**Binocular biological microscope for schools and routine laboratories**

**Who and why**
- Classes and small laboratories study stained slides, seated, for hours. Students handle the instrument roughly.

**Must work with**
- Slides 76 × 26 × 1 mm with 0.17 mm cover glasses; immersion oil.
- Four stock objectives, 4x to 100x: RMS thread, 160 mm tube, 45 mm from shoulder to specimen.
- 10x eyepieces, 23.2 mm.
- 230 V mains through a standard C13 lead.

**Viewing**
- Line of sight 25 to 45° above level; the head turns to face a neighbour.
- Eye spacing 58 to 72 mm, without refocusing. One eye corrects ±4 dioptres.

**Slide and focus**
- Any point in a 60 × 25 mm area of the slide can be viewed, and magnification changed there in focus.
- At least 15 mm more room between slide and objective than in focus, for loading.
- Slow focusing: at most 0.5 mm a turn, with either hand.
- Focus holds with a 10 N hand on the stage's front edge.
- No control needs more than 0.3 N m.

**Light**
- Adjustable, with a spectrum free of gaps. Users replace the source themselves, from any electrical supplier, out of reach of mains parts.
- Outside surfaces stay safe to touch through a three-hour class.

**Abuse**
- Coarse focus forced against its end with 0.5 N m.
- The whole instrument picked up by its viewing head.
- Stage controls pushed sideways with 20 N.
- Standing on a 10° slope.

**Size and surroundings**
- Base within 240 × 180 mm, height within 400 mm, mass within 5 kg.
- Rooms at 5 to 40 °C; wiped daily with 70% ethanol.

**Making**
- 2,000 a year, by an optical instrument maker.
- Bench fitters may set play with hand tools. No scraping, lapping or matched pairs.

# The design

**What the brief asks of the structure**

Three loads set the structure. Lifting by the head puts 50 N, the mass limit, out on the barrels. Forced focus puts 0.5 N m on a coarse knob. A hand on the stage puts 10 N on its front edge, far from any guide. The slow focus is the tightest motion.

**Move the stage, not the eyes**

Focusing could move the head and objectives. Then the user's eyes would follow every change of focus, and the guide would carry the head. I move the stage on a vertical dovetail and fix the optics to a curved arm.

The focus slide is 70 mm long. With the stage fully forward, its front edge is about 163 mm from the dovetail. The 10 N hand makes 1,630 N mm, which the slide takes as roughly 35 N near each end.

Each sliding dovetail has a brass gib on one flank, set by three screws. That gives close guides without scraping.

**An arm that is thin only at its neck**

Milled from solid, the arm needs a block of about 157 × 186 × 61 mm, or 4.8 kg of aluminium. I die-cast it in A380 as a channel, open at the back and closed by an ABS cover.

Its weakest section is just behind the head ring, only 10 mm high, with a section modulus of about 267 mm³. Lifting by the barrel tips gives 50 N × 145 mm / 267 mm³ = 27 MPa. The alloy yields near 160 MPa.

**Slow focus from the same pinion**

The 18-tooth, module 0.5 pinion moves the rack 28.3 mm a turn, so 0.5 mm a turn needs a reduction of at least 57. A separate fine slide with a screw would need a second guide and would cover only part of the stroke. Compound gears on the coarse pinion cover all of it.

Three 3 : 1 steps give 28.3 / 27 = 1.05 mm, which is too coarse. Four give 28.3 / 81 = 0.35 mm. With 14 and 42 teeth of module 0.4, the train fits inside the right coarse knob. A 2.5 mm shaft through the hollow pinion brings fine knobs to both sides. Each has 35 ticks of 0.01 mm.

**One spring pack for brake and clutch**

Two nested wave washers press with 70 N. They brake the coarse drive at two faces: 70 × 0.12 × (9.3 + 8.5) = 149 N mm. The moving parts weigh about 9 N, so with the hand on the stage the pinion sees (9 + 10) × 4.5 = 86 N mm, and the stage holds.

The same 70 N seats a 30° cone between the right knob and the gears. It slips at 70 × 0.12 × 17.9 / sin 30° = 300 N mm, or at most 36 N at the last gear's teeth. If a fine knob is forced at a stop, the brake slips.

The left coarse knob is fixed to the pinion and has no clutch. At 0.5 N m it puts 500 / 4.5 = 111 N on rack and stop, about 74 MPa at the pinion's tooth roots. The gears then carry only the brake's torque.

**Protecting the slide**

A stop screw ends the rise 0.25 mm past focus. The 100x objective clears the cover glass by 0.18 mm in focus, so at the stop it is pressed back 0.07 mm. I buy the 40x and 100x with sprung noses, which yield 2.5 mm.

The turret leans 18° so that idle objectives point back at the arm. Leaning the other way, they would hang over the front of the stage, where slides are loaded. The turret runs on 64 balls, and a sprung ball finds each of four notches.

**Reaching the whole slide**

The stage plate travels 30 mm fore and aft, and the carriage 75 mm sideways. Two coaxial knobs hang on the right. The holder's lips are milled to the slide's height so that objectives can pass over them. The finger's blade is cast just as low, 0.9 mm thick. Level with the holder's plate, it would stand 1.1 mm above the slide, and objectives could strike it over the last 7 to 14 mm, by estimate.

**Two eyes, one path length**

Tubes that slide apart would each move 7 mm over the required range, and the path would change with them. I hinge two prism barrels about the beam instead. The eyepieces sit 37.5 mm from the hinge and swing between 47° and 90° from the middle plane. The spacing is 2 × 37.5 × sin of that angle, 55 to 75 mm, at constant path. A prism sends the beam out 30° above level. The head turns on a dovetail held by three cone-pointed screws.

**A lamp on its own door**

A white LED runs cooler, but its spectrum dips in the blue-green. A 12 V, 20 W halogen bulb has no gap and a standard G4 base, though Europe is phasing such bulbs out. It plugs into a socket on a small door under the base. An aluminium wall stands between that opening and the mains supply, against both heat and fingers. Air enters by slots in the tray and leaves through the rear wall. The price is 20 W of heat.

**How the pieces are made at 2,000 a year**

- Large hollow parts (base, arm, stage plate, head, barrels) are die-cast in A380 with draft. Only their seats, guideways and holes are machined.
- Focus knobs, hand rests and the arm's cover are moulded in ABS.
- Guides, bracket and carriage are cut from 6061 bar or profile.
- Most round parts are turned in brass, 6061 or stainless 303, with related seats cut in one chucking. Gears are hobbed, racks milled.
- Flat parts are laser-cut. The tray is pressed.
- The condenser sleeve is bonded into the stage bed. A press fit could narrow its bore by 0.07 mm, and the barrel would need 0.15 mm of play. Bonded, 0.04 mm is enough.

I buy the objectives, lenses, prisms, iris, balls, supply, inlet, bulb and standard screws.

**Order of assembly**

1. Cement the lenses, bond the fine bushes into the pinion shaft and the condenser sleeve into the bed, and build the gear pairs.
2. Fit pinion, clutch, gears and knobs to the arm, then the guide with its gib set.
3. Add stop bar, bracket, bed, stage, stage controls and condenser.
4. Fit the nosepiece and objectives.
5. Bolt the arm to the base from inside. Fit the inlet, wire up and close the tray.
6. Build the head, shift the barrel covers until both images agree, and clamp it on.

**Check against the brief**

- Objectives, eyepieces, slide, mains lead: met by the standard seats.
- Line of sight: met, 30°. Head turning: met, a full turn.
- Eye spacing: met, 55 to 75 mm. Dioptres: met, 3.1 mm each way gives 1,000 × 3.1 / 25² = ±5.
- Viewing area: met, 75 × 30 mm of travel.
- Changing magnification in focus: met. The lowest objective stands 45 − 44.65 = 0.35 mm above a 1 mm slide and 0.18 mm above its cover glass, the holder's lips and the finger's blade only 0.1 mm.
- Distance from focus: met, 20 mm. Slow focus: met, 0.35 mm a turn from both sides.
- Focus held under 10 N: the brake holds by calculation, 86 against 149 N mm, if it is set right. At 40x and 100x it is missed: the bed alone sinks about 0.01 mm at the optical axis, against a depth of field near 0.002 and 0.001 mm. The bed must be made more than twice as deep. How far the other parts flex is to be tested.
- Control torque: coarse focus needs about 0.19 N m, more to start. The turret is estimated at 0.25 N m. To be tested.
- Light: spectrum met. Dimming isn't in the model yet: the board carries only a potentiometer and needs a power circuit. Replacement met only where halogen bulbs are still sold. Elsewhere it is missed, and release waits for your choice: a full-spectrum LED insert that only the microscope's maker stocks, or an ordinary dimmable G4 LED with its dip in the blue-green? Mains parts out of reach: not shown. The wall ends about 25 mm short of the base's sides, and must be widened if a test finger gets round it. Surface temperature: 20 W through about 0.06 m² of base at 10 W/m²K adds 33 K, so 73 °C in a 40 °C room, too hot unless the air slots carry much of it off. Their flow must be worked out and the surface tested.
- Forced focus: teeth pass by calculation, with 74 MPa in the steel pinion (yield near 240) and about 130 MPa in the brass gears (near 310). The left knob's set screw is to be tested.
- Lifting by the head: the arm passes. The cone-pointed screws and the other screwed joints are to be tested.
- 20 N on stage controls: about 19 MPa in their post and 50 MPa in the inner shaft, whose steel yields near 240 MPa. To be tested in the guides.
- 10° slope: to be tested. A centre of mass 200 mm up shifts 35 mm, and the feet stand at least 49 mm out sideways.
- Base: met, 206 × 156 mm with the switch and the dimmer wheel. The carriage overhangs it by 49 mm at its right end.
- Height: met, 360 mm at the widest eye spacing. Mass: met, about 4 kg.
- Ethanol, immersion oil and room temperature: to be tested on ABS and paint.
- No scraping: met, with gibs and adjustable racks.

One further weak spot: the condenser's estimated focal length of 12.9 mm and 28 mm iris give 14 / 12.9 = 1.09, short of the 100x objective's 1.25, so its finest detail suffers. This stays open: before release the condenser needs lenses with a joint focal length of at most 14 / 1.25 = 11.2 mm, and oil between it and the slide, as no condenser passes 1.0 through air. The model still has the halogen bulb.

design.py (build123d, millimetres) builds the pieces and their assembly, and ends with product, the parts list, where each made piece names the folder of its shop programs. Its other words: bodies: what moves as one, the first standing still; joins: how the copies of a body hold; joints: a tree, each at 0 in the pose drawn; stops: copies that meet at the end of a range; couples: gears, screws, belts and cables; followers: pushed along until they touch; springs: their two ends; cables: drawn only; order: each copy with the way it comes from, and how far; show: about six seconds of the product at work; pushed: stays until it is moved on; carries: the load of its use; yearly: how many are made in a year; spec: the ratings, loads, sizes and flows of such a product. Part 1 of 4:

FILE: design.py
"""Binocular biological microscope. The light runs up the z axis; the user sits at +x."""
import math
from collections import namedtuple

from build123d import *


X, Y, Z = Vector(1, 0, 0), Vector(0, 1, 0), Vector(0, 0, 1)
UP = (Align.CENTER, Align.CENTER, Align.MIN)
CUT, KEEP = Mode.SUBTRACT, Mode.INTERSECT
SIDES = (-1, 1)
PLAY, STOCK = 0.04, 0.4  # running fit, machining stock on castings
MESH_PLAY, MESH_SET = 0.08, 0.06  # room in the focus mesh, which weight keeps on one flank; the stage racks are set this far in, to no backlash
PITCH = {2: 0.4, 2.5: 0.45, 3: 0.5, 4: 0.7, 5: 0.8}
Bore = namedtuple("Bore", "at along d depth tap tap_depth sink ream flat", defaults=(0, 0, 0, 0, False))
Gib = namedtuple("Gib", "place high length pitch wall")


def tan(degrees):
    return math.tan(math.radians(degrees))


def pressed(d):
    """The shaft of a press fit in a hole of d."""
    return round(d + 0.03 + d / 1000, 2)


def polar(r, degrees, z=0):
    return Vector(r * math.cos(math.radians(degrees)), r * math.sin(math.radians(degrees)), z)


def at(point, z=Z, x=None):
    return Plane(origin=point, x_dir=x, z_dir=z).location


def on(place, *point):
    return (place * Pos(*point)).position


def way(place, *direction):
    return on(place, *(direction or Z)) - place.position


def tapped(point, along, m, depth):
    return Bore(Vector(point), along, round(m - PITCH[m], 2), depth + 3 * PITCH[m], m, depth)


def clear(point, along, m, depth, sunk=False):
    return Bore(Vector(point), along, m + 0.4, depth, sink=round(2.24 * m + 0.1, 1) * sunk)


def counterbored(point, along, m, head, depth):
    return [clear(point, along, m, depth), Bore(Vector(point), along, 1.5 * m + 1.5, head, flat=True)]


def spanner_holes(z, along, r, d=1.6):
    return [Bore(Vector(s * r, 0, z), along, d, 2.3) for s in SIDES]


def seat(hole, under=0):
    """Where a screw's head bears: at the hole's mouth, or on a piece that thick in front of it."""
    return at(hole.at - hole.along * under, -hole.along)


def beside_gib(gib, out):
    """The three screw lines of a gib, so far outside its back."""
    return [Vector(GIB_W - gib.high / 2 * tan(30) + out, gib.high / 2, k * gib.pitch) for k in (-1, 0, 1)]


def gib_holes(gib):
    return [tapped(on(gib.place, p), way(gib.place, -X), 2.5, gib.wall + 1.8) for p in beside_gib(gib, gib.wall)]


def dimples(gib, out=0):
    return [Bore(p, -X, 2.6, out + 0.2) for p in beside_gib(gib, out)]


# Base
FOOT_H, RIM_Z, BASE_TOP = 6, 13, 70
BASE_REAR, BASE_FRONT, BASE_W, BASE_NOSE_W, BASE_BEND_X = -130, 66, 153, 114, -55
BASE_WALL, BASE_DRAFT, SHELL = 3, 1.5, 2  # walls
CREST = [(-135, 63.5), (-30, 51), (75, 18)]  # top line of the shoulders
DECK = [(-135, 50), (-30, 35.5), (50, 15)]  # the line on which they sit
TONGUE_W, TONGUE_FRONT, TONGUE_RISE = 70, 70, 2.5
SHOULDER_POSTS = [(-100, 53, 42), (-15, 52, 27)]  # x, y, screw seat
FEET = [(x, s * y) for x, y in ((-112, 62), (48, 49)) for s in SIDES]
EARTH, TRAY_EARTH = Vector(-116, -42, 36), (-95, -42)
INLET = at((BASE_REAR + 26.5 * tan(BASE_DRAFT), 0, RIM_Z + 26.5), -X + Z * tan(BASE_DRAFT), Z + X * tan(BASE_DRAFT))
WHEEL_AT, NOTCH_W, NOTCH_H = Vector(-77, 61.5, 0), 42, 20
BEZEL = at((WHEEL_AT.X, BASE_W / 2, RIM_Z), Y + Z * tan(BASE_DRAFT), -X)
COLLECTOR_THREAD, COLLECTOR_Z = 36, 63
ARM_BOLTS = [(x, s * 11) for x in (-118, -100) for s in SIDES]

# Tray, supply, dimmer and lamp
SHEET, BOARD_T = 1, 1.6
BOARD_Z, SUPPLY_Z, SUPPLY_X, LAMP_HOLE, DOOR_BOLTS, SOCKET_BOLTS = FOOT_H + 4, FOOT_H + 10, -62, 24, [(0, -19), (0, 19)], [(-6, 0), (6, 0)]
SUPPLY_POSTS = [(SUPPLY_X + a * 34.95, b * 22.25) for a in SIDES for b in SIDES]
BOARD_SIZE, BOARD_MID = (76, 38), (8, -11)  # about the potentiometer's shaft
BOARD_HOLES, TERMINALS = [(-25, 3), (41, 3), (0, -25.5)], {"J1": (11, -24), "J2": (23, -24)}
POT_PINS = [*[(x, -7.5, 1.1) for x in (-2.5, 0, 2.5)], *[(4.8 * s, 0, 2.1) for s in SIDES]]
BOARD_POSTS = [(WHEEL_AT.X + x, WHEEL_AT.Y + y) for x, y in BOARD_HOLES]
VENTS = [(x, s * 39) for x in range(2, 39, 6) for s in SIDES] + [(x, -52) for x in range(-80, -31, 6)]  # the floor under the supply is shut
VENT_L, VENT_W, OUTLETS, OUTLET_Z = 22, 2, [s * y for y in range(42, 58, 5) for s in SIDES], (28, 43)  # warm air leaves high in the rear wall
SHIELD_X, SHIELD_FOOT, SHIELD_BOLTS = -20, 13, [(-13, s * 35) for s in SIDES]  # the wall between lamp and supply
SHIELD_EDGE = [(46, FOOT_H + SHEET), (46, 28.5), (29.5, 28.5), (29.5, 46.5), (22.5, 46.5), (19.5, 61.5)]

# Arm
ARM_BACK, ARM_FRONT, ARM_W, ARM_DRAFT, ARM_WALL = -127, -90.5, 40, 0.7, 3
ARM_OUTER_R, ARM_BEND_Z, ARM_NECK = 92, 178, (-34, 243)
CHEEK = [(-78, BASE_TOP - 1), (-82, 92), (-82, 134), (ARM_FRONT, 146)]
RING_D, RING_Z, HEAD_Z, RING_FLOOR, RING_BORE = 61, 244, 256, 3.5, 49
COVER_BOLTS = (86, 158.5)
CLAMP_Z, CLAMP_ANGLE = 251, 255

# Focus
KNOB_X, KNOB_Z, FOCUS = -98, 122.5, (-0.5, 20.25)
RIGHT, LEFT = (at((KNOB_X, 0, KNOB_Z), Y * s, X) for s in (1, -1))
MODULE, FOCUS_TEETH = 0.5, 18
GEAR_M, GEAR_SMALL, GEAR_BIG, GEAR_SHIFT = 0.4, 14, 42, 0.3  # four 3 : 1 steps, 0.35 mm a turn
GEAR_Y, GEAR_STEP, GEAR_W, GEAR_HUB, LAY_R = 40.6, 3, 2.5, 4.5, GEAR_M * (GEAR_SMALL + GEAR_BIG) / 2
FINE_D, JOURNAL_D, BUSH_SEAT, BUSH_Y = 2.5, 7, 10.5, (12.5, 20.6)
PINION_Y, OUTPUT_HUB, FINE_BUSH = (-46, GEAR_Y + GEAR_STEP - 0.1), 6, (4, 6)
COARSE_Y, COARSE_SEAT, COLLAR_Y, FINE_HUB_D, FINE_Y, FINE_TICKS = (33.5, 56), 42, 27, 15, 57, 35
CARRIER_Y, CLUTCH_D, FLAT_X = (35, 39), 34, -3
TENSION_T, TENSION_Z = 0.25, COARSE_Y[0] - 1.15  # two nested washers
GUIDE_BACK, GUIDE_FACE, GUIDE_W, GUIDE_Z = -90, -75, 34, (71, 169)
SLIDE_BACK, SLIDE_FACE, SLIDE_W, SLIDE_Z, RACK_Z = -81, -74, 24, (76, 146), (98, 129)
BAR_H, STOP_X, BAR_BOLT_Y = 8, -78.5, 13
GUIDE_BOLTS = [(s * 12, z) for z in (86, 160) for s in SIDES]
BRACKET_W, BRACKET_FACE, BRACKET_LOW, BRACKET_BOLTS, BRACKET_SEAT = 40, -58, 73, (90, 124), -63.5

# Stage
STAGE_Z, STAGE_LOW, STAGE_REAR, STAGE_FRONT, STAGE_BOW, STAGE_W = 148, 133.5, -66, 58, 5, 122
BED_Z, BED_W, BED_REAR, BED_FRONT, BED_BOLTS = (130, 138), 72, -72, 62, [(-66, -12), (-66, 12)]
WELL_X, APERTURE = (-38.5, 54), (-40, 24, 28)
FORE_AFT, SIDEWAYS = (-7, 23), (-37.5, 37.5)
CARRIAGE_X, CARRIAGE_W, CARRIAGE_Z, CARRIAGE_Y = -50.5, 18, (143.5, 148.1), (-57, 88)
CONTROL, Y_TEETH, X_TEETH, X_SHAFT_D = Vector(-39, 48, 0), 24, 24, 4
X_RACK, Y_RACK, RACK_T = (7, 88), (-51, -9), 3
X_STOP, X_RACK_BACK, Y_RACK_BACK = (-55, 0), -51.5, 24.5
RAIL_TOP, RAIL_FRONT, SCALE_T, SCALE_W, SCALES, VERNIER_X = 149.3, -59.5, 0.8, 5, (85, 40), (16, 30)
HOLDER_T, HOLDER_BOLTS = 2, [(CARRIAGE_X, s * 32) for s in SIDES]
SLIDE_CORNER = (-21, 38)  # takes a standard 76 x 26 slide
HOLDER_LIPS, LIP_T = ((-29, -8), (-38, 46)), 1  # no higher than the slide, so that the objectives swing over them
FINGER, FINGER_SWING, FINGER_STUD, THUMB_ANGLE = Vector(-49, -47, CARRIAGE_Z[1] + HOLDER_T), 30, 9, -75
FINGER_BOSS = 17.4, 4.3
COIL_R, COIL_WIRE, COIL_TURNS, COIL_PITCH, HOOK_R, HOOK_L, COIL_Z = 6.5, 0.9, 2.25, 0.92, 1.2, 1, 0.65
FINE_END, X_SHAFT_Z = FINE_Y + 10, (88, CARRIAGE_Z[0] - 0.2)

# A brass gib on one flank of each dovetail is set to no play by three screws
GIB_W, GIB_ROOM, GIB_SCREW_L, GIB_SCREW_IN = 2, 2.2, 5, 0.79
FOCUS_GIB = Gib(at((SLIDE_BACK, SLIDE_W / 2, 121), -Z, Y), GUIDE_FACE - SLIDE_BACK, 56, 22, 4.75)
STAGE_GIB = Gib(at((-10, BED_W / 2, BED_Z[1]), -X, Y), BED_Z[1] - STAGE_LOW, 104, 44, 4.5)
CARRIAGE_GIB = Gib(at((CARRIAGE_X - CARRIAGE_W / 2, 15, CARRIAGE_Z[0]), Y, -X), STAGE_Z - CARRIAGE_Z[0], 86, 32, 5.55)
GIBS, WAY_X = (FOCUS_GIB, STAGE_GIB, CARRIAGE_GIB), CARRIAGE_X - GIB_ROOM / 2

# Teeth: module, number, from z, to z, shift
FOCUS_PINION, Y_PINION, X_PINION = (MODULE, FOCUS_TEETH, -5, 5), (MODULE, Y_TEETH, 126.5, 131.5), (MODULE, X_TEETH, X_SHAFT_Z[1] - RACK_T, X_SHAFT_Z[1])
BIG_GEAR, SMALL_GEAR = (GEAR_M, GEAR_BIG, 0, GEAR_W, -GEAR_SHIFT), (GEAR_M, GEAR_SMALL, 0, GEAR_STEP, GEAR_SHIFT)

# Condenser, at its lower stop
SLEEVE_Z, SLEEVE_D, SLEEVE_SEAT, CONDENSER_D, CONDENSER_RISE = 122, 42, 39, 35, 7.5
SPIRAL_LEAD, SPIRAL_W, SPIRAL_ROOT, SPIRAL_Z, SPIRAL_ANGLE = CONDENSER_RISE, 2.1, 33, 127, -25  # one whole turn, so that lever and filter end on the open side
IRIS_Z, IRIS_D, IRIS_BORE, IRIS_BOLT_Z = (103.5, SLEEVE_Z - CONDENSER_RISE), 46, 43.05, 112.5
IRIS_OPEN, IRIS_FLOOR, IRIS_T, IRIS_RING_D = 28, 105, 5.5, 40.5  # the leaves lie in the focal plane of the lenses
LEVER_Z, LEVER_D, LEVER_ANGLE, IRIS_SWING = IRIS_FLOOR + IRIS_T / 2, 2.5, -65, (-20, 70)
FILTER_PIVOT, FILTER_ARM, FILTER_D, FILTER_T = Vector(-24.5, 0, 0), 3, 32, 1.5  # standard 32 filter

# Nosepiece and objectives
PARFOCAL, RMS_D, RMS_PITCH, RMS_L = 45, 20.32, 0.706, 4.5  # RMS objective thread, 55 degrees
SHOULDER_Z = STAGE_Z + 21 + PARFOCAL  # a 1 mm slide is in focus when the stage has risen 20
TILT, PORT_R, TURRET_D, TURRET_TOP, TURRET_LOW, FLUTES = 18, 18, 59, 12.6, -3, 60
PIVOT_D, PLATE_TOP, PORT_SEAT, PORT_CORE, PORT_DEEP, LIGHT_D = 8, 14.5, 22.6, 19.6, 7, 12
FLUTE_R, FLUTE_D = TURRET_D / 2 + 0.6, 2
TURRET = Pos(0, 0, SHOULDER_Z) * Rot(0, TILT, 0) * Pos(-PORT_R, 0, 0)
PORTS = [Rot(0, 0, 90 * k) * Pos(PORT_R, 0, 0) * Rot(0, -TILT, 0) for k in range(4)]
RACE_R, RACE_Z, PLATE_LOW, BALL_D, BALLS = 26.5, 10.7, 11, 2.5, 64  # the turret runs on balls in a cup and cone
DETENT_R, DETENT_ANGLE, DETENT_D, NOTCH_D = 22, 45, 3, 2.8
SPRING_Z, SPRING_L, SPRING_D, SPRING_WIRE = RACE_Z + 2.66, 9, 2.8, 0.45  # it presses the detent ball with 7 to 10 N
BOWL_BOLTS = [polar(19, a) for a in (0, 110, 250)]
OBJECTIVE_D, LENGTHS = 22, {4: 23.5, 10: 38.5, 40: 44.2, 100: 44.65}
CELL_Z, NOSE_TRAVEL = -22, 2.5

# Head
INCLINE, PRISM_Z, PRISM_W, HEAD_FACE, HEAD_ROOF = 30, 274, 12.5, 31.7, 21.2
BINO = Pos(0, 0, PRISM_Z) * Rot(0, 90 - INCLINE, 0) * Pos(0, 0, HEAD_FACE)
HEAD_NOSE, HEAD_DRAFT, HEAD_WALL, FACE_WALL, HEAD_PLATE_T = (49, 49), 2.5, 2.5, 6, 3
HEAD_BOLTS, DOVETAIL_BOLTS = [(-20, 0), (8, -19), (8, 19)], [polar(14.5, a) for a in (0, 120, 240)]
DOVETAIL_D, DOVETAIL_Z, LIP_Z = (43, 36), 248, 248.5  # the cone points of three screws reach 2 in over its lip
EYE_R, SPLAY, SPLAY_RANGE = 37.5, 60, (47, 90)  # eye spacing 55 to 75
BARRELS = [BINO * Rot(0, 0, s * SPLAY) for s in SIDES]
BARREL_R, BARREL_Z, KNUCKLE_Z, KNUCKLE_D, HINGE_D, COVER_TOP = 21, (2.5, 64), 33, 29, 24, 74
BEAM, BEAM_Z, STUD_R, STUD_D, COVER_HOLES = 15, (10, 38), 19, 5, [(22.5, -12), (22.5, 12)]
PRISM_LIP, KEY_ANGLE, KEY_U, KEY_W, DOWEL_R = 3, sum(SPLAY_RANGE) / 2, 11.55, 3.1, 13.5
HINGE_SEAT, HINGE_THREAD, CAP_THREAD, CAP_PITCH, NUT_Z, COLLAR_Z, STUD_WAY = 22, 21, 22, 0.5, -10.5, 1.2, 3
EYE_SEAT, EYE_D, TUBE_THREAD, DIOPTRE_THREAD, DIOPTRE_PITCH = 90, 23.2, 31, 27, 1.5  # standard 23.2 eyepiece seat
DIOPTRE_Z = 66, 78, 81.1  # foot of the ring, top of its tube, its collar; 3.1 each way is 5 dioptres

# Drilled holes
BASE_HOLES = [
    *[tapped((x, y, FOOT_H + SHEET), Z, 3, 8) for x, y in FEET],
    *[clear((x, s * y, z), Z, 3, 8) for x, y, z in SHOULDER_POSTS for s in SIDES],
    *[clear((x, y, BASE_TOP), -Z, 4, 6) for x, y in ARM_BOLTS],
    *[tapped(on(INLET, 20 * s, 0, 0), X - Z * tan(BASE_DRAFT), 3, 4) for s in SIDES],
    tapped(EARTH, Z, 4, 6)]
CLAMP_HOLES = [tapped(polar(RING_D / 2, CLAMP_ANGLE + a, CLAMP_Z), -polar(1, CLAMP_ANGLE + a), 4, 8) for a in (0, 130, 230)]
BAR_HOLES = [tapped((GUIDE_BACK, s * BAR_BOLT_Y, GUIDE_Z[1] + BAR_H / 2), -X, 3, 5) for s in SIDES]
ARM_HOLES = [
    *[tapped((x, y, BASE_TOP), Z, 4, 8.5) for x, y in ARM_BOLTS],
    *[clear((GUIDE_BACK, y, z), -X, 3, 5) for y, z in GUIDE_BOLTS],
    *[tapped((ARM_BACK + SHELL, 0, z), X, 3, 7.5) for z in COVER_BOLTS],
    *[clear(p + Z * (RING_Z + RING_FLOOR), -Z, 3, 5, True) for p in BOWL_BOLTS],
    *CLAMP_HOLES, *BAR_HOLES,
    Bore(Vector(KNOB_X, BUSH_Y[1], KNOB_Z), -Y, BUSH_SEAT - 0.3, 44, ream=BUSH_SEAT)]
STOP_HOLES = [tapped((STOP_X, 0, GUIDE_Z[1] + BAR_H), -Z, 3, 9)]
BAR_BORES = [b for h in BAR_HOLES for b in counterbored((GUIDE_FACE, h.at.Y, h.at.Z), -X, 3, 3.5, 16)]
GUIDE_HOLES = [*[tapped((GUIDE_BACK, y, z), X, 3, 5.5) for y, z in GUIDE_BOLTS], *gib_holes(FOCUS_GIB)]
RACK_HOLES = [tapped((SLIDE_BACK, 0, z), -X, 3, 6) for z in (104, 116)]
SLIDE_HOLES = [*[clear((SLIDE_FACE, 0, h.at.Z), -X, 3, 8, True) for h in RACK_HOLES], *[tapped((SLIDE_FACE, 0, z), -X, 4, 8.5) for z in BRACKET_BOLTS]]
BRACKET_HOLES = [tapped((x, y, BED_Z[0]), -Z, 4, 10) for x, y in BED_BOLTS]
BRACKET_BORES = [b for z in BRACKET_BOLTS for b in counterbored((BRACKET_SEAT + 7, 0, z), -X, 4, 7, 18)]
BED_BORES = [b for x, y in BED_BOLTS for b in counterbored((x, y, BED_Z[1]), -Z, 4, 4.2, 9)]
Y_RACK_HOLES = [tapped((x, Y_RACK_BACK + 3.5, BED_Z[0]), Z, 3, 9) for x in (Y_RACK[0] + 7, Y_RACK[1] - 7)]
VERNIER_HOLES = [tapped((x, 27, BED_Z[0]), Z, 3, 9) for x in (VERNIER_X[0] + 3.5, VERNIER_X[1] - 3.5)]
BED_STOPS = [tapped((x, -24, BED_Z[0]), Z, 3, 9) for x in (WELL_X[0] + FORE_AFT[1] + 1.6, WELL_X[1] + FORE_AFT[0] - 1.6)]
CONTROL_HOLE = Bore(CONTROL + Z * STAGE_LOW, Z, 15, 10.3, 16, 6.5, flat=True)
POST_HOLES = spanner_holes(Y_PINION[3], Z, 8.5)
KEY_HOLES = [Bore(on(STAGE_GIB.place, p), -Y, 2.6, 4) for p in beside_gib(STAGE_GIB, 24.3)]  # through the skirt, for tap and key
STAGE_HOLES = [tapped((*X_STOP, BED_Z[1]), Z, 3, 6.5), *KEY_HOLES, *gib_holes(STAGE_GIB), *gib_holes(CARRIAGE_GIB)]
X_RACK_HOLES = [tapped((X_RACK_BACK + 2.7, y, CARRIAGE_Z[0]), -Z, 2, 4) for y in (X_RACK[0] + 7, X_RACK[1] - 7)]
X_RACK_BORES = [b for h in X_RACK_HOLES for b in counterbored((h.at.X, h.at.Y, CARRIAGE_Z[1]), -Z, 2, 2.2, 5)]  # with room to set the mesh
HOLDER_HOLES = [tapped((x, y, CARRIAGE_Z[1]), -Z, 3, 5.5) for x, y in HOLDER_BOLTS]
X_KNOB_HOLES = [tapped((10, 0, 94), -X, 3, 9)]
KNOB_HUB_HOLES = [clear((-14, 0, COLLAR_Y + 3.2), X, 3, 3), tapped((-11, 0, COLLAR_Y + 3.2), X, 3, 8.5)._replace(depth=9.5)]
FINE_HUB_HOLES = [tapped((-FINE_HUB_D / 2, 0, FINE_Y + 7), X, 3, 6.5)._replace(depth=7.2)]
FINE_KNOB_HOLES = [Bore(FINE_HUB_HOLES[0].at - X * 3, X, 2, 4)]  # for the key
CARRIER_HOLES = [Bore(Vector(-LAY_R, 0, CARRIER_Y[1]), -Z, FINE_D - 0.2, 5, ream=FINE_D - 0.02)]
TENSION_HOLES = [tapped((-14, 0, 25), X, 3, 8.5)]
SLEEVE_HOLES = [tapped(polar(SLEEVE_D / 2, a, z), -polar(1, a), 3, 4.8) for a, z in ((SPIRAL_ANGLE, SPIRAL_Z), (80, 125.8))]  # in the groove, and on the land for the clamp
CONDENSER_HOLES = [tapped(polar(IRIS_BORE / 2, a, IRIS_BOLT_Z), -polar(1, a), 2, 3.5) for a in (-10, 110, 230)]
SPIRAL_END = [tapped(polar(CONDENSER_D / 2, SPIRAL_ANGLE + a, SPIRAL_Z + SPIRAL_LEAD * a / 360), -polar(1, SPIRAL_ANGLE + a), 2, 5.5) for a in [6.9]]  # a screw shuts the groove
IRIS_HOLES = [*[clear(h.at - h.along * 1.5, h.along, 2, 2) for h in CONDENSER_HOLES], tapped(FILTER_PIVOT + Z * IRIS_Z[0], Z, 3, 5)]
NOSE_BOLTS = [clear((-3, s * 11, PLATE_LOW), Z, 3, 4, True) for s in SIDES]
LIGHT_WAY = (Rot(0, -TILT, 0) * Pos(Z)).position
NOSE_HOLES = [*NOSE_BOLTS, Bore(polar(DETENT_R, DETENT_ANGLE, PLATE_LOW), Z, DETENT_D - 0.2, 5, ream=DETENT_D + 0.03), Bore(on(PORTS[0], 0, 0, 9), LIGHT_WAY, LIGHT_D, 11)]
PIVOT_HOLES = spanner_holes(TURRET_LOW - 2.6, Z, 2.3)
TURRET_AXIS = way(TURRET)
BOWL_HOLES = [
    *[tapped(p + Z * RING_Z, -Z, 3, 5.5) for p in BOWL_BOLTS],
    *[tapped(on(TURRET, h.at.X, h.at.Y, PLATE_TOP), TURRET_AXIS, 3, 5.5) for h in NOSE_BOLTS],
    Bore(on(TURRET, 0, 0, PLATE_TOP), TURRET_AXIS, 9, 5.5),
    Bore(on(TURRET, polar(DETENT_R, DETENT_ANGLE, PLATE_TOP)), TURRET_AXIS, SPRING_D + 0.3, SPRING_Z + SPRING_L - PLATE_TOP)]
HEAD_HOLES = [tapped((x, y, HEAD_Z + HEAD_PLATE_T), Z, 3, 6.5) for x, y in HEAD_BOLTS]
DOWEL_HOLES = [Bore(on(BINO, polar(DOWEL_R, KEY_ANGLE)), -way(BINO), 1.8, FACE_WALL + 1, ream=1.98)]
HEAD_PLATE_HOLES = [*[clear((x, y, HEAD_Z), Z, 3, 4, True) for x, y in HEAD_BOLTS], *[tapped(p + Z * HEAD_Z, Z, 3, 4) for p in DOVETAIL_BOLTS]]
DOVETAIL_HOLES = [clear(p + Z * DOVETAIL_Z, Z, 3, 9, True) for p in DOVETAIL_BOLTS]
NUT_HOLES = [Bore(polar(14, a, (NUT_Z - FACE_WALL) / 2), -polar(1, a), 2.5, 4.5) for a in range(30, 360, 60)]  # for a bar, from below
CAP_HOLES = spanner_holes(COVER_TOP + 0.5, -Z, 8, 2.5)
KNUCKLES = [(BARREL_Z[0], KNUCKLE_Z - SHEET / 2), (KNUCKLE_Z + SHEET / 2, BARREL_Z[1])]
BARREL_HOLES = [tapped((x, y, BARREL_Z[1]), -Z, 2.5, 7.5) for x, y in COVER_HOLES]
BARREL_COVER_HOLES = [Bore(Vector(x, y, COVER_TOP), -Z, 3.3, 11) for x, y in COVER_HOLES]  # each cover shifts 0.4 every way, to bring the two images together


# Features that several pieces share
def turned(z, outside, bore=(), edge=0.3):
    """A round piece from z upward. A step is (diameter, up to z), a cone (diameter, diameter, up to z). Square corners are broken."""
    def corners(steps):
        lows = [z, *(step[-1] for step in steps)]
        return [Vector(d / 2, h) for low, step in zip(lows, steps) for d, h in ((step[0], low), (step[-2], step[-1]))]

    top, inside = outside[-1][-1], corners(bore or [(0, outside[-1][-1])])
    ring = corners(outside) + inside[::-1]
    ring = [p for p, q in zip(ring, ring[1:] + ring[:1]) if p != q]
    points = []
    for before, p, after in zip(ring[-1:] + ring, ring, ring[1:] + ring[:1]):
        a, b = p - before, after - p
        square = edge and p.X and (p.Y in (z, top) or p not in inside) and a.normalized().cross(b.normalized()).Z > 0.999 and min(a.length, b.length) > 2.5 * edge
        points += [p - a.normalized() * edge, p + b.normalized() * edge] if square else [p]
    with BuildPart() as piece:
        with BuildSketch(Plane.XZ):
            Polygon(*points, align=None)
        revolve(axis=Axis.Z)
    return piece.part


def drill(holes):
    for h in holes:
        d = h.ream or h.d
        wide = h.tap or d
        steps = [(h.sink, wide, (h.sink - wide) / 2)] * bool(h.sink) + [(h.tap, h.tap_depth)] * bool(h.tap)
        add(at(h.at, h.along) * turned(-0.5, [(h.sink or wide, 0), *steps, (d, h.depth), (d, 0, h.depth + 0.3 * d * (not h.flat))], edge=0), mode=CUT)


def drilled(blank, holes):
    with BuildPart() as piece:
        add(blank)
        drill(holes)
    return piece.part


def block(x, y, z, draft=0, r=0, tip=0):
    """A block between two x, two y and two z; it narrows by draft from the first z to the second, where tip rounds it."""
    with BuildPart() as piece:
        with BuildSketch(Plane.XY.offset(z[0])), Locations((sum(x) / 2, sum(y) / 2)):
            RectangleRounded(abs(x[1] - x[0]), abs(y[1] - y[0]), r) if r else Rectangle(abs(x[1] - x[0]), abs(y[1] - y[0]))
        extrude(amount=z[1] - z[0], taper=draft)
        if tip:
            fillet(piece.edges().group_by(Axis.Z)[-(z[1] > z[0])], tip)
    return piece.part


def post(x, y, d, tip, root, draft=1):
    """A round boss or core pin, d across at its tip."""
    wide = d + 2 * abs(root - tip) * tan(draft)
    return Pos(x, y) * (turned(tip, [(d, wide, root)], edge=0) if tip < root else turned(root, [(wide, d, tip)], edge=0))


def both(width):
    return -width / 2, width / 2


def hull(x0, r0, x1, r1):
    """Two circles on the x axis and their tangents."""
    a = math.degrees(math.acos((r0 - r1) / (x1 - x0)))
    with BuildSketch() as sketch:
        with BuildLine():
            left = ThreePointArc(*[X * x0 + polar(r0, b) for b in (a, 180, -a)])
            right = ThreePointArc(*[X * x1 + polar(r1, b) for b in (-a, 0, a)])
            Line(left @ 1, right @ 0)
            Line(right @ 1, left @ 0)
        make_face()
    return sketch.sketch


def dovetail(place, wide, high, length, land=0.5):
    """A 60 degree dovetail along the place's z, on its wide face, narrowing along its y."""
    half = [(wide / 2 - land * tan(30), 0), (wide / 2 - land * tan(30), land)] if land else [(wide / 2, 0)]
    half.append((wide / 2 - high * tan(30), high))
    with BuildPart() as piece:
        with BuildSketch(Plane(place)):
            Polygon(*half, *[(-u, v) for u, v in half[::-1]], align=None)
        extrude(amount=length)
    return piece.part


def gib_section(high):
    return [(u - v * tan(30), v) for u, v in ((0, 0.1), (GIB_W, 0.1), (GIB_W, high - 0.1), (0, high - 0.1))]


def make_gib(gib):
    with BuildPart() as strip:
        with BuildSketch():
            Polygon(*gib_section(gib.high), align=None)
        extrude(amount=gib.length / 2, both=True)
        drill(dimples(gib, 1))
    return strip.part


def tip_d(m, teeth, shift=0):
    return m * (teeth + 2 + 2 * shift)


def hobbed(blank, m, teeth, z0, z1, shift=0):
    """Involute teeth of 20 degrees, with a tenth of the module as backlash."""
    r, involute = m * teeth / 2, lambda a: math.tan(a) - a
    base, root, tip = r * math.cos(math.radians(20)), r - m * (1.25 - shift), r + m * (1.2 + shift)
    gap = m * (math.pi / 2 - 2 * shift * tan(20) + 0.1) / (2 * r) - involute(math.radians(20))
    flank = lambda q, side: polar(q, side * math.degrees(gap + involute(math.acos(min(1, base / q)))))
    start = max(base, root + 0.1 * m)
    with BuildSketch() as space:
        with BuildLine():
            for s in SIDES:
                ThreePointArc(*[flank(q, s) for q in (start, r, tip)])
            Polyline(flank(start, -1), flank(root, -1), flank(root, 1), flank(start, 1))
            Polyline(flank(tip, -1), (tip + m, 0), flank(tip, 1))
        make_face()
    with BuildPart() as gear:
        add(blank)
        with BuildSketch(Plane.XY.offset(z0)), PolarLocations(0, teeth):
            add(space.sketch)
        extrude(amount=z1 - z0, mode=CUT)
    return gear.part


def racked(blank, place, span):
    """Rack teeth along the place's x, pointing along its y; a tooth stands at its origin, on the pitch line."""
    step, gap = math.pi * MODULE, MODULE * math.pi / 4
    half = [(gap - 1.25 * MODULE * tan(20), -1.25 * MODULE), (gap + 1.2 * MODULE * tan(20), 1.2 * MODULE)]
    with BuildPart() as rack:
        add(blank)
        with BuildSketch(Plane(place)), Locations(*[((k + 0.5) * step, 0) for k in range(math.floor(span[0] / step), math.ceil(span[1] / step))]):
            Polygon(*half, *[(-u, v) for u, v in half[::-1]], align=None)
        extrude(amount=10, both=True, mode=CUT)
    return rack.part


def ticks(count, step):
    """Place and length of each tick of a scale."""
    return [(k * step, 2 if k % 5 else 3.5) for k in range(count + 1)]


# Base
def base_outline(inset=0, tongue=False):
    with BuildSketch() as sketch:
        with BuildLine():
            side = TangentArc((BASE_BEND_X, BASE_W / 2), (BASE_FRONT, BASE_NOSE_W / 2), tangent=(1, 0))
            Polyline((BASE_REAR, 0), (BASE_REAR, BASE_W / 2), side @ 0)
            step = [(BASE_FRONT, TONGUE_W / 2 + 3), (TONGUE_FRONT, TONGUE_W / 2 - 4), (TONGUE_FRONT, 0)] if tongue else [(BASE_FRONT, 0)]
            Polyline(side @ 1, *step)
            mirror(about=Plane.XZ)
        make_face()
        fillet([v for v in sketch.vertices() if abs(v.Y) > TONGUE_W / 2 + 5 and abs(v.X - BASE_BEND_X) > 1], 11)
        if tongue:
            fillet([v for v in sketch.vertices() if 1 < abs(v.Y) < TONGUE_W / 2 + 5 and v.X > 0], 7)
        if inset:
            offset(amount=-inset)
    return sketch.sketch


def below(line, lift=0):
    """All that lies under a side line of the base."""
    with BuildPart() as room:
        with BuildSketch(Plane.XZ):
            with BuildLine():
                arc = ThreePointArc(*[(x, z + lift) for x, z in line])
                Polyline(arc @ 1, (140, (arc @ 1).Y), (140, -60), (-200, -60), (-200, (arc @ 0).Y), arc @ 0)
            make_face()
        extrude(amount=140, both=True)
    return room.part


def wings(inset, line, lift=0, edge=0):
    with BuildPart() as body:
        with BuildSketch(Plane.XY.offset(RIM_Z - 10)):
            add(base_outline(inset - 10 * tan(BASE_DRAFT)))
        extrude(amount=BASE_TOP, taper=BASE_DRAFT)
        add(below(line, lift), mode=KEEP)
        if edge:
            fillet(max(body.faces(), key=lambda f: f.center().Z + f.area * f.normal_at().Z).edges(), edge)
    return body.part


def spine(inset):
    """The middle of the base: a low tongue, and on it the ridge that carries arm and collector."""
    grow = 10 * tan(BASE_DRAFT) - inset
    with BuildPart() as body:
        add(block((BASE_REAR - grow, TONGUE_FRONT + grow), both(TONGUE_W + 2 * grow), (RIM_Z - 10, BASE_TOP), BASE_DRAFT))
        add(below(CREST, TONGUE_RISE - inset), mode=KEEP)
        fillet(body.edges().filter_by(Axis.Y).filter_by_position(Axis.Z, RIM_Z, BASE_TOP).sort_by(Axis.X)[-1], 8 - inset)
        if not inset:
            fillet([e for e in body.edges() if abs(e.center().Y) > 1 and e.center().X > BASE_REAR + 10 and e.center().Z > RIM_Z - 9], 1.5)
        for z, rear, nose, r in ((24, BASE_REAR + 1.5, 17, 32), (BASE_TOP + STOCK - 1.3 * inset, BASE_REAR + 2.5, 0, 23.5)):
            with BuildSketch(Plane.XY.offset(z)):
                with BuildLine():
                    arc = CenterArc((nose, 0), r - inset, -90, 180)
                    Polyline(arc @ 1, (rear + inset, r - inset), (rear + inset, inset - r), arc @ 0)
                make_face()
        loft(ruled=True)
    return body.part


def base_openings():
    notch = block((WHEEL_AT.X - NOTCH_W / 2, WHEEL_AT.X + NOTCH_W / 2), (BASE_W / 2 - 8, BASE_W / 2 + 8), (RIM_Z - 1, RIM_Z + NOTCH_H), BASE_DRAFT)
    return [notch, post(0, 0, COLLECTOR_THREAD - 3, BASE_TOP + 1, COLLECTOR_Z - 1, 3)]


def rear_openings():  # for the inlet and for air
    slots = [at((BASE_REAR, y, sum(OUTLET_Z) / 2), -X, Z) * block(both(OUTLET_Z[1] - OUTLET_Z[0] + 1), both(VENT_W + 0.7), (20, -5), 1) for y in OUTLETS]
    return at(INLET.position, -X, Z) * block(both(29.8), both(49.8), (20, -4), 3) + slots + block((BASE_REAR - 20, BASE_REAR - 6), both(124), (OUTLET_Z[0] - 5, OUTLET_Z[1] + 12))


def base_casting():
    with BuildPart() as base:
        add(wings(0, DECK))
        add(spine(0))
        add([wings(BASE_WALL, DECK, -BASE_WALL), spine(BASE_WALL)], mode=CUT)
        split(bisect_by=Plane.XY.offset(RIM_Z))
        pads = [(x, y, FOOT_H + SHEET) for x, y in FEET] + [(x, s * y, z) for x, y, z in SHOULDER_POSTS for s in SIDES]
        for x, y, z, d in [(*pad, 6.4) for pad in pads] + [(*EARTH, 8.4)]:
            add(post(x, y, d, z, BASE_TOP) & below(DECK, -1))
        add(post(0, 0, COLLECTOR_THREAD + 7, COLLECTOR_Z, BASE_TOP - 2))
        add([*base_openings(), rear_openings()], mode=CUT)
    return base.part


def make_base():
    with BuildPart() as base:
        add(base_casting())
        split(bisect_by=Plane.XY.offset(BASE_TOP), keep=Keep.BOTTOM)
        add(post(0, 0, COLLECTOR_THREAD, BASE_TOP, COLLECTOR_Z, 0), mode=CUT)
        drill(BASE_HOLES)
    return base.part


def beside_tongue(side):
    """All that a shoulder leaves free toward the other side."""
    return at((0, side * (TONGUE_W / 2 + 0.2), RIM_Z), (0, -side, -tan(BASE_DRAFT)), X) * block(both(400), both(400), (0, 200))


def make_shoulder(side):
    with BuildPart() as shoulder:
        add(wings(0, CREST, edge=7))
        add(wings(SHELL, CREST, -SHELL, 7 - SHELL), mode=CUT)
        for x, y, z in SHOULDER_POSTS:
            add(post(x, y, 5.8, z, BASE_TOP, 0.5) & below(CREST, -1))
            add(post(x, y, 2.1, z + 20, z, 0.5) & below(CREST, -SHELL - 0.1), mode=CUT)
        add([below(DECK), beside_tongue(1)], mode=CUT)
    return shoulder.part if side > 0 else mirror(shoulder.part, Plane.XZ)


def tray_form(inset, top=RIM_Z - 0.3):
    with BuildPart() as form:
        with BuildSketch(Plane.XY.offset(top)):
            add(base_outline(1 + inset - (top - RIM_Z) * tan(5), tongue=True))
        extrude(amount=FOOT_H + inset - top, taper=5)
        fillet(form.edges().group_by(Axis.Z)[0], 3.5 - inset)
    return form.part


TRAY_HOLES = [(3.4, FEET + SHIELD_BOLTS), (4.2, SUPPLY_POSTS + BOARD_POSTS + DOOR_BOLTS), (5.4, [TRAY_EARTH]), (LAMP_HOLE, [(0, 0)])]
SHIELD_HOLES = [(4.2, SHIELD_BOLTS), (LAMP_HOLE + 2, [(0, 0)])]


def make_tray():
    with BuildPart() as tray:
        add(tray_form(0))
        add(tray_form(SHEET), mode=CUT)
        with BuildSketch():
            for d, places in TRAY_HOLES:
                with Locations(*places):
                    Circle(d / 2)
            with Locations(*VENTS):
                SlotOverall(VENT_L, VENT_W, rotation=90)
        extrude(amount=RIM_Z, mode=CUT)
    return tray.part


def make_lamp_door():
    with BuildPart() as door:
        with BuildSketch():
            RectangleRounded(32, 50, 6)
            for d, places in ((3.4, DOOR_BOLTS), (2.4, SOCKET_BOLTS)):
                with Locations(*places):
                    Circle(d / 2, mode=CUT)
        extrude(amount=SHEET)
    return door.part


def make_heat_shield():
    low = FOOT_H + SHEET
    with BuildPart() as shield:
        for skin, mode in ((0, Mode.ADD), (SHEET, CUT)):
            with BuildSketch(Plane.XZ) as angle:
                with Locations((SHIELD_X - SHEET + skin, low + skin)):
                    Rectangle(SHIELD_FOOT + SHEET, BASE_TOP, align=Align.MIN)
                fillet(angle.vertices().sort_by_distance((SHIELD_X, low))[0], 2 * SHEET - skin)
            extrude(amount=BASE_W, both=True, mode=mode)
        with BuildSketch(Plane.YZ):
            Polygon(*SHIELD_EDGE, *[(-y, z) for y, z in SHIELD_EDGE[::-1]], align=None)
        extrude(amount=SHIELD_X - SHEET, mode=KEEP)
        add([post(x, y, d, 0, RIM_Z, 0) for d, places in SHIELD_HOLES for x, y in places], mode=CUT)
    return shield.part


def make_dimmer_board():
    with BuildPart() as board:
        with BuildSketch():
            with Locations(BOARD_MID):
                Rectangle(*BOARD_SIZE)
            for x, y, d in POT_PINS + [(x, y, 3.2) for x, y in BOARD_HOLES]:
                with Locations((x, y)):
                    Circle(d / 2, mode=CUT)
        extrude(amount=BOARD_T)
    return board.part


def make_dimmer_wheel():
    with BuildPart() as wheel:
        add(turned(13, [(36, 17), (10, 9.6, 26.5)], [(32.4, 15.2), (6.4, 6.3, 18), (6, 5.92, 22), (5.92, 25), (0, 26.5)], edge=0))
        with Locations((0, 0, 13)), PolarLocations(18.3, 48, 180 / 48):
            Cylinder(0.7, 4, align=UP, mode=CUT)
        add(block(both(6), (1.5, 3.2), (22, 25)))  # flat of the D shaft
    return wheel.part


def make_bezel():
    with BuildPart() as bezel:
        add(block(both(NOTCH_W + 5), (0.2, NOTCH_H + 1.5), (0, 1.5), r=1.5))
        add(block(both(NOTCH_W - 1.3), (0.2, NOTCH_H - 0.2), (0, -3)))
        add([block(both(NOTCH_W - 4.3), (1.7, NOTCH_H - 1.7), (0, -3)), block(both(26), (11, 16.2), (-1, 2), r=1)], mode=CUT)
    return bezel.part


def make_collector_housing():
    return turned(COLLECTOR_Z, [(COLLECTOR_THREAD, 67.7), (34, BASE_TOP), (43.5, 80), (47.5, 86.5), (43.6, 88), (45, 91)], [(30, 72), (30, 38.5, 80), (38.5, 87.5), (40.1, 91)])


def make_collector_ring():
    return turned(86.5, [(50, 95.5), (50, 48, 96.5)], [(45, 91.2), (44, 92.7), (36.2, 93.2), (36.2, 43, 96.5)])


# Arm
def arm_side(skin=0):
    """The arm from the side, or what lies a skin's thickness under its back."""
    neck_x, neck_z = ARM_NECK
    with BuildPart() as body:
        with BuildSketch(Plane.XZ):
            with BuildLine():
                FilletPolyline((ARM_BACK + skin, BASE_TOP - STOCK), (ARM_BACK + skin, 251 - skin), (-15, 254.5 - skin), radius=ARM_OUTER_R - skin)
                Polyline((ARM_BACK + skin, BASE_TOP - STOCK), *CHEEK, (ARM_FRONT, ARM_BEND_Z))
                TangentArc((ARM_FRONT, ARM_BEND_Z), ARM_NECK, tangent=(0, 1))
                Polyline(ARM_NECK, (-15, neck_z + (-15 - neck_x) * tan(ARM_DRAFT)), (-15, 254.5 - skin))
            make_face()
        extrude(amount=ARM_W, both=True)
    return body.part


def before_arm(wall=0):
    """All that lies in front of the arm and under it, and so far into its front wall."""
    neck_x, neck_z = ARM_NECK
    with BuildPart() as room:
        with BuildSketch(Plane.XZ):
            with BuildLine():
                arc = TangentArc((ARM_FRONT - wall, ARM_BEND_Z), (neck_x, neck_z + wall), tangent=(0, 1))
                Polyline(arc @ 1, (90, neck_z + wall + (90 - neck_x) * tan(ARM_DRAFT)), (90, 0), (ARM_FRONT - wall, 0), arc @ 0)
            make_face()
        extrude(amount=90, both=True)
    return room.part


def wedge(x0, x1, width, draft, z=(0, 300)):
    """A slab across y that widens by draft from x0 to x1."""
    with BuildPart() as slab:
        with BuildSketch(Plane.XY.offset(z[0])):
            grown = width / 2 + abs(x1 - x0) * tan(draft)
            Polygon((x0, -width / 2), (x1, -grown), (x1, grown), (x0, width / 2), align=None)
        extrude(amount=z[1] - z[0], dir=Z)
    return slab.part


def between_cheeks():
    return wedge(ARM_FRONT, -70, GUIDE_W + 1.2, 2, (0, 150))


def arm_channel(gap=0):
    with BuildPart() as channel:
        add(wedge(ARM_BACK - 1, -20, ARM_W - 5 - 2 * gap, -1))
        split(bisect_by=Plane((ARM_BACK, 0, 76 + gap), z_dir=(-tan(1.3), 0, 1)))
        add(post(0, 0, RING_BORE + 7 + 2 * gap, 200, 300, 0), mode=CUT)
    return channel.part


def ring_core():
    return turned(RING_Z - 2, [(19, 20, RING_Z + RING_FLOOR), (RING_BORE, RING_BORE + 2, HEAD_Z + 14)], edge=0)


def rack_window():
    return at((0, 0, KNOB_Z + 1.5), X, Y) * block(both(15), both(60), (GUIDE_BACK + 1, ARM_FRONT - ARM_WALL - 0.5), 3, 3)


def arm_casting():
    with BuildPart() as channel:
        add(arm_channel())
        add(before_arm(ARM_WALL), mode=CUT)
        add(wedge(-92, -25, 2, 1) & arm_side(SHELL + 0.2) & block((-92, 0), both(9), (195, 260)), mode=CUT)  # web under the cover
        add([at((0, 0, z), X) * post(0, 0, 6, ARM_BACK + SHELL, ARM_FRONT) for z in COVER_BOLTS], mode=CUT)
        add([at((0, s * (BUSH_Y[0] + 4), KNOB_Z), X, Y) * block(both(8.4), both(19), (ARM_FRONT, KNOB_X - 9), 1.5) for s in SIDES], mode=CUT)  # pads for the bushes
    with BuildPart() as arm:
        add(arm_side())
        add(wedge(ARM_BACK, 0, ARM_W, ARM_DRAFT), mode=KEEP)
        fillet(arm.edges().filter_by(Axis.Z).group_by(Axis.X)[0], 1.2)
        add(post(0, 0, RING_D, RING_Z - 2, HEAD_Z + 2, 0) - before_arm())
        for s in SIDES:
            split(bisect_by=Plane((0, 0, HEAD_Z + 2 * STOCK), z_dir=(s * tan(ARM_DRAFT), 0, 1)), keep=Keep.BOTTOM)
        add([channel.part, between_cheeks(), ring_core()], mode=CUT)
        add(block((ARM_FRONT, GUIDE_BACK + STOCK), both(GUIDE_W - 3), (GUIDE_Z[0], GUIDE_Z[1] + BAR_H)))  # seat of the guide
        add(rack_window(), mode=CUT)
    return arm.part


def make_arm():
    with BuildPart() as arm:
        add(arm_casting())
        add(block((-140, 40), both(70), (BASE_TOP, HEAD_Z)), mode=KEEP)
        add(block((-RING_D / 2 - 0.5, 40), both(70), (RING_Z - 5, RING_Z)), mode=CUT)
        add(block((GUIDE_BACK, GUIDE_BACK + 1), both(GUIDE_W), (BASE_TOP, ARM_BEND_Z)), mode=CUT)
        drill(ARM_HOLES)
    return arm.part


def make_arm_cover():
    with BuildPart() as cover:
        add(arm_side())
        add([arm_side(SHELL), before_arm(ARM_WALL + 0.2)], mode=CUT)
        add(arm_channel(0.25), mode=KEEP)
        drill([clear((ARM_BACK, 0, z), X, 3, 3) for z in COVER_BOLTS])
    return cover.part


# Focus
def guide_window():
    return at((0, 0, 0), X, Y) * block(both(16), (RACK_Z[0] + FOCUS[0], RACK_Z[1] + FOCUS[1] + 1), (GUIDE_BACK, SLIDE_BACK), r=3)


def make_focus_guide():
    with BuildPart() as guide:
        add(block((GUIDE_BACK, GUIDE_FACE), both(GUIDE_W), GUIDE_Z))
        add([dovetail(at((SLIDE_BACK, GIB_ROOM / 2, GUIDE_Z[0]), Z, -Y), SLIDE_W + GIB_ROOM, 7, 100, 0), guide_window()], mode=CUT)
        drill(GUIDE_HOLES)
    return guide.part


def make_focus_slide():
    return drilled(dovetail(at((SLIDE_BACK, 0, SLIDE_Z[0]), Z, -Y), SLIDE_W, SLIDE_FACE - SLIDE_BACK, SLIDE_Z[1] - SLIDE_Z[0]), SLIDE_HOLES)


FOCUS_MESH = at((KNOB_X + MODULE * FOCUS_TEETH / 2 + MESH_PLAY, 0, KNOB_Z), -Y, Z)
Y_MESH = at(CONTROL + Vector(0, MESH_SET - MODULE * Y_TEETH / 2, BED_Z[0]), Z, X)
X_MESH = at(CONTROL + Vector(MESH_SET - MODULE * X_TEETH / 2, 0, CARRIAGE_Z[0]), -Z, Y)


def make_focus_rack():
    blank = drilled(block((FOCUS_MESH.position.X - MODULE - MESH_PLAY, SLIDE_BACK), both(10), RACK_Z), RACK_HOLES)
    return racked(blank, FOCUS_MESH, [z - KNOB_Z for z in RACK_Z])


def make_stop_bar():
    return drilled(block((GUIDE_BACK, GUIDE_FACE), both(GUIDE_W), (GUIDE_Z[1], GUIDE_Z[1] + BAR_H)), STOP_HOLES + BAR_BORES)


def make_stop_knob():
    return turned(0, [(5.5, 10)], [(3, 6), (2.5, 7.5), (2.5, 0, 8.25), (0, 10)])


def make_lock_nut():
    return turned(0, [(5, 1.5), (9, 4)], [(3, 4)])


def bracket_outline():
    with BuildSketch() as sketch:
        with BuildLine():
            front = SagittaArc((BRACKET_FACE, -BRACKET_W / 2), (BRACKET_FACE, BRACKET_W / 2), -1.5)
            Polyline(front @ 1, (SLIDE_FACE, BRACKET_W / 2), (SLIDE_FACE, -BRACKET_W / 2), front @ 0)
        make_face()
    return sketch.sketch


def make_stage_bracket():
    with BuildPart() as bracket:
        with BuildSketch(Plane.XY.offset(BRACKET_LOW)):
            add(bracket_outline())
        extrude(amount=BED_Z[0] - BRACKET_LOW)
        drill(BRACKET_HOLES + BRACKET_BORES)
    return bracket.part


def pinion_blank():
    journal, (start, end), (d, long) = JOURNAL_D - PLAY, PINION_Y, FINE_BUSH
    bore = [(d, start + long), (d - 0.2, start + long + 1), (3, end - long - 1), (d - 0.2, end - long), (d, end)]
    return turned(start, [(journal, -5), (tip_d(MODULE, FOCUS_TEETH), 5), (journal, GEAR_Y), (pressed(OUTPUT_HUB), end)], bore, 0.15)


def make_pinion_shaft():
    with BuildPart() as shaft:
        add(hobbed(pinion_blank(), *FOCUS_PINION))
        add(block((-JOURNAL_D, FLAT_X), both(JOURNAL_D), (-COLLAR_Y - 6.2, -COLLAR_Y - 0.2)), mode=CUT)  # for the hub's screw
    return shaft.part


def make_fine_bush():  # bonded with retaining compound, so that its thin wall keeps the bore
    return turned(0, [(FINE_BUSH[0] - 0.02, FINE_BUSH[1])], [(FINE_D + 0.05, FINE_BUSH[1])], 0.15)


BUSH_RELIEF = (JOURNAL_D + 0.5, BUSH_Y[1] + 1)  # the press fit narrows this part of the bore


def make_left_bush():
    return turned(BUSH_Y[0], [(pressed(BUSH_SEAT), BUSH_Y[1]), (28, COLLAR_Y - 0.05)], [BUSH_RELIEF, (JOURNAL_D, COLLAR_Y - 0.05)])


def make_right_bush():
    return turned(BUSH_Y[0], [(pressed(BUSH_SEAT), BUSH_Y[1]), (14, 29.5), (12.7, 31), (15 - PLAY, CARRIER_Y[1]), (19, GEAR_Y - 0.05)], [BUSH_RELIEF, (JOURNAL_D, GEAR_Y - 0.05)])


def make_tension_ring():
    return drilled(turned(21.5, [(28, TENSION_Z)], [(14, 28.5), (15.4, TENSION_Z)]), TENSION_HOLES)


def clutch_cone(low, high):
    return *[CLUTCH_D + 2 * (y - CARRIER_Y[0]) * tan(30) for y in (low, high)], high


def make_gear_carrier():
    low, high = CARRIER_Y
    cone = clutch_cone(low, high - 0.8)
    return drilled(turned(low, [cone, (cone[1], high)], [(15, high)]), CARRIER_HOLES)


def make_clutch_ring():
    floor = CARRIER_Y[0] - 0.2
    return turned(COARSE_Y[0], [(COARSE_SEAT + 0.1, CARRIER_Y[1])], [(15.2, floor), clutch_cone(floor, CARRIER_Y[1])])


def make_knob_hub():
    return drilled(turned(COLLAR_Y, [(28, COARSE_Y[0]), (COARSE_SEAT + 0.1, CARRIER_Y[1])], [(JOURNAL_D, CARRIER_Y[1])]), KNOB_HUB_HOLES)


def wheel_blank(bore=GEAR_HUB):
    return turned(0, [(tip_d(GEAR_M, GEAR_BIG, -GEAR_SHIFT), GEAR_W)], [(bore, GEAR_W)], 0.15)


def make_gear_wheel(bore=GEAR_HUB):
    return hobbed(wheel_blank(bore), *BIG_GEAR)


def gear_pinion_blank(sun=False):
    steps = [(tip_d(GEAR_M, GEAR_SMALL, GEAR_SHIFT), GEAR_STEP)] + [(pressed(GEAR_HUB), 2 * GEAR_STEP - 0.05)] * (not sun)
    return turned(0, steps, [(FINE_D + (-0.02 if sun else 0.05), steps[-1][1])], 0.15)


def make_gear_pinion(sun=False):
    return hobbed(gear_pinion_blank(sun), *SMALL_GEAR)


def make_fine_shaft():
    return turned(-FINE_END, [(FINE_D, FINE_END)], edge=0)

def make_coarse_knob():
    low, high = COARSE_Y
    with BuildPart() as knob:
        add(turned(low, [(47, 45.6, high)], [(COARSE_SEAT + 0.12, COARSE_SEAT, CARRIER_Y[1]), (40.9, 40.4, GEAR_Y + 4 * GEAR_STEP + 0.3), (4.9, 4.8, high)], edge=0))
        fillet(knob.edges().group_by(Axis.Z)[-1].sort_by(SortBy.RADIUS)[-1], 5.5)
        with PolarLocations(33, 6, 30):
            add(post(0, 0, 21, low, high + 1, 2.5), mode=CUT)  # finger hollows
        with Locations((16.5, 0, high)):
            Box(2, 0.5, 0.6, mode=CUT)  # index for the fine scale
    return knob.part


def make_fine_hub():
    return drilled(turned(COARSE_Y[1] - 3, [(4.5, COARSE_Y[1] + 0.2), (9.8, FINE_Y), (FINE_HUB_D + 0.1, FINE_END)], [(FINE_D + 0.05, FINE_END)]), FINE_HUB_HOLES)


def fine_knob_moulding():
    with BuildPart() as knob:
        add(turned(FINE_Y - 0.4, [(32, FINE_Y + 1), (28, 21, FINE_Y + 5), (21, 19.8, 73)], [(26, 17.5, FINE_Y + 4), (FINE_HUB_D + 0.12, FINE_HUB_D, FINE_END), (14, 13.8, 71), (0, 73)], edge=0))
        fillet(knob.edges().group_by(Axis.Z)[-1], 1.5)
        with Locations((0, 0, FINE_Y + 1)), PolarLocations(15.4, FINE_TICKS):
            Box(2, 0.4, 0.5, mode=CUT)  # one tick is 0.01 mm
        with PolarLocations(11, 12, 15):
            add(post(0, 0, 2, FINE_Y + 5.5, 74, 3), mode=CUT)  # grip flutes
    return knob.part


def make_fine_knob():
    return drilled(fine_knob_moulding(), FINE_KNOB_HOLES)


# Stage
def bowed(rear, front, bow, width, r):
    with BuildSketch() as sketch:
        with BuildLine():
            arc = SagittaArc((front, -width / 2), (front, width / 2), -bow)
            Polyline(arc @ 1, (rear, width / 2), (rear, -width / 2), arc @ 0)
        make_face()
        fillet(sketch.vertices(), r)
    return sketch.sketch


def bed_outline():
    return bowed(BED_REAR, BED_FRONT, 3, BED_W, 2)


def make_stage_bed():
    with BuildPart() as bed:
        with BuildSketch(Plane.XY.offset(BED_Z[0])):
            add(bed_outline())
        extrude(amount=BED_Z[1] - BED_Z[0])
        add(dovetail(at((-80, 0, BED_Z[1]), X, -Y), BED_W, 9, 160), mode=KEEP)
        add(post(0, 0, SLEEVE_SEAT, *BED_Z, 0), mode=CUT)
        drill(BED_BORES + Y_RACK_HOLES + VERNIER_HOLES + BED_STOPS)
    return bed.part


def stage_cores():
    low, deck = STAGE_LOW - 1, STAGE_Z - 3.5
    pockets = [((WELL_X[0] - 0.5, WELL_X[1] + 0.5), both(65), deck), ((-43, -30), both(62), 139.6), ((-63.7, -59), both(65), deck - 3), ((WELL_X[1] + 2.5, 120), both(96), BED_Z[1] + 0.5),
               ((-63.5, -41), (-38, -58), deck - 5), ((-63.5, CONTROL.X - 10.5), (41, 58), deck - 5), ((-38.5, 53), (-38, -58), deck), ((CONTROL.X + 10.5, 53), (41, 58), deck),
               ((WELL_X[0] - 0.5, -22), (25, 35.2), deck), ((42, WELL_X[1] + 0.5), (25, 35.2), deck)]
    return [
        block((-120, 120), (3.5 - BED_W / 2, BED_W / 2 + GIB_ROOM - 3.5), (low, BED_Z[1] - STOCK), 3),
        *[block(x, y, (low, top), 2.5, 1.8, 0.8) for x, y, top in pockets],
        post(CONTROL.X, CONTROL.Y, 13, deck + 0.5, low, 3),
        block((APERTURE[0] + 2, APERTURE[1] - 2), both(APERTURE[2]), (deck - 0.5, STAGE_Z + 1), 3, APERTURE[2] / 2 - 0.5)]
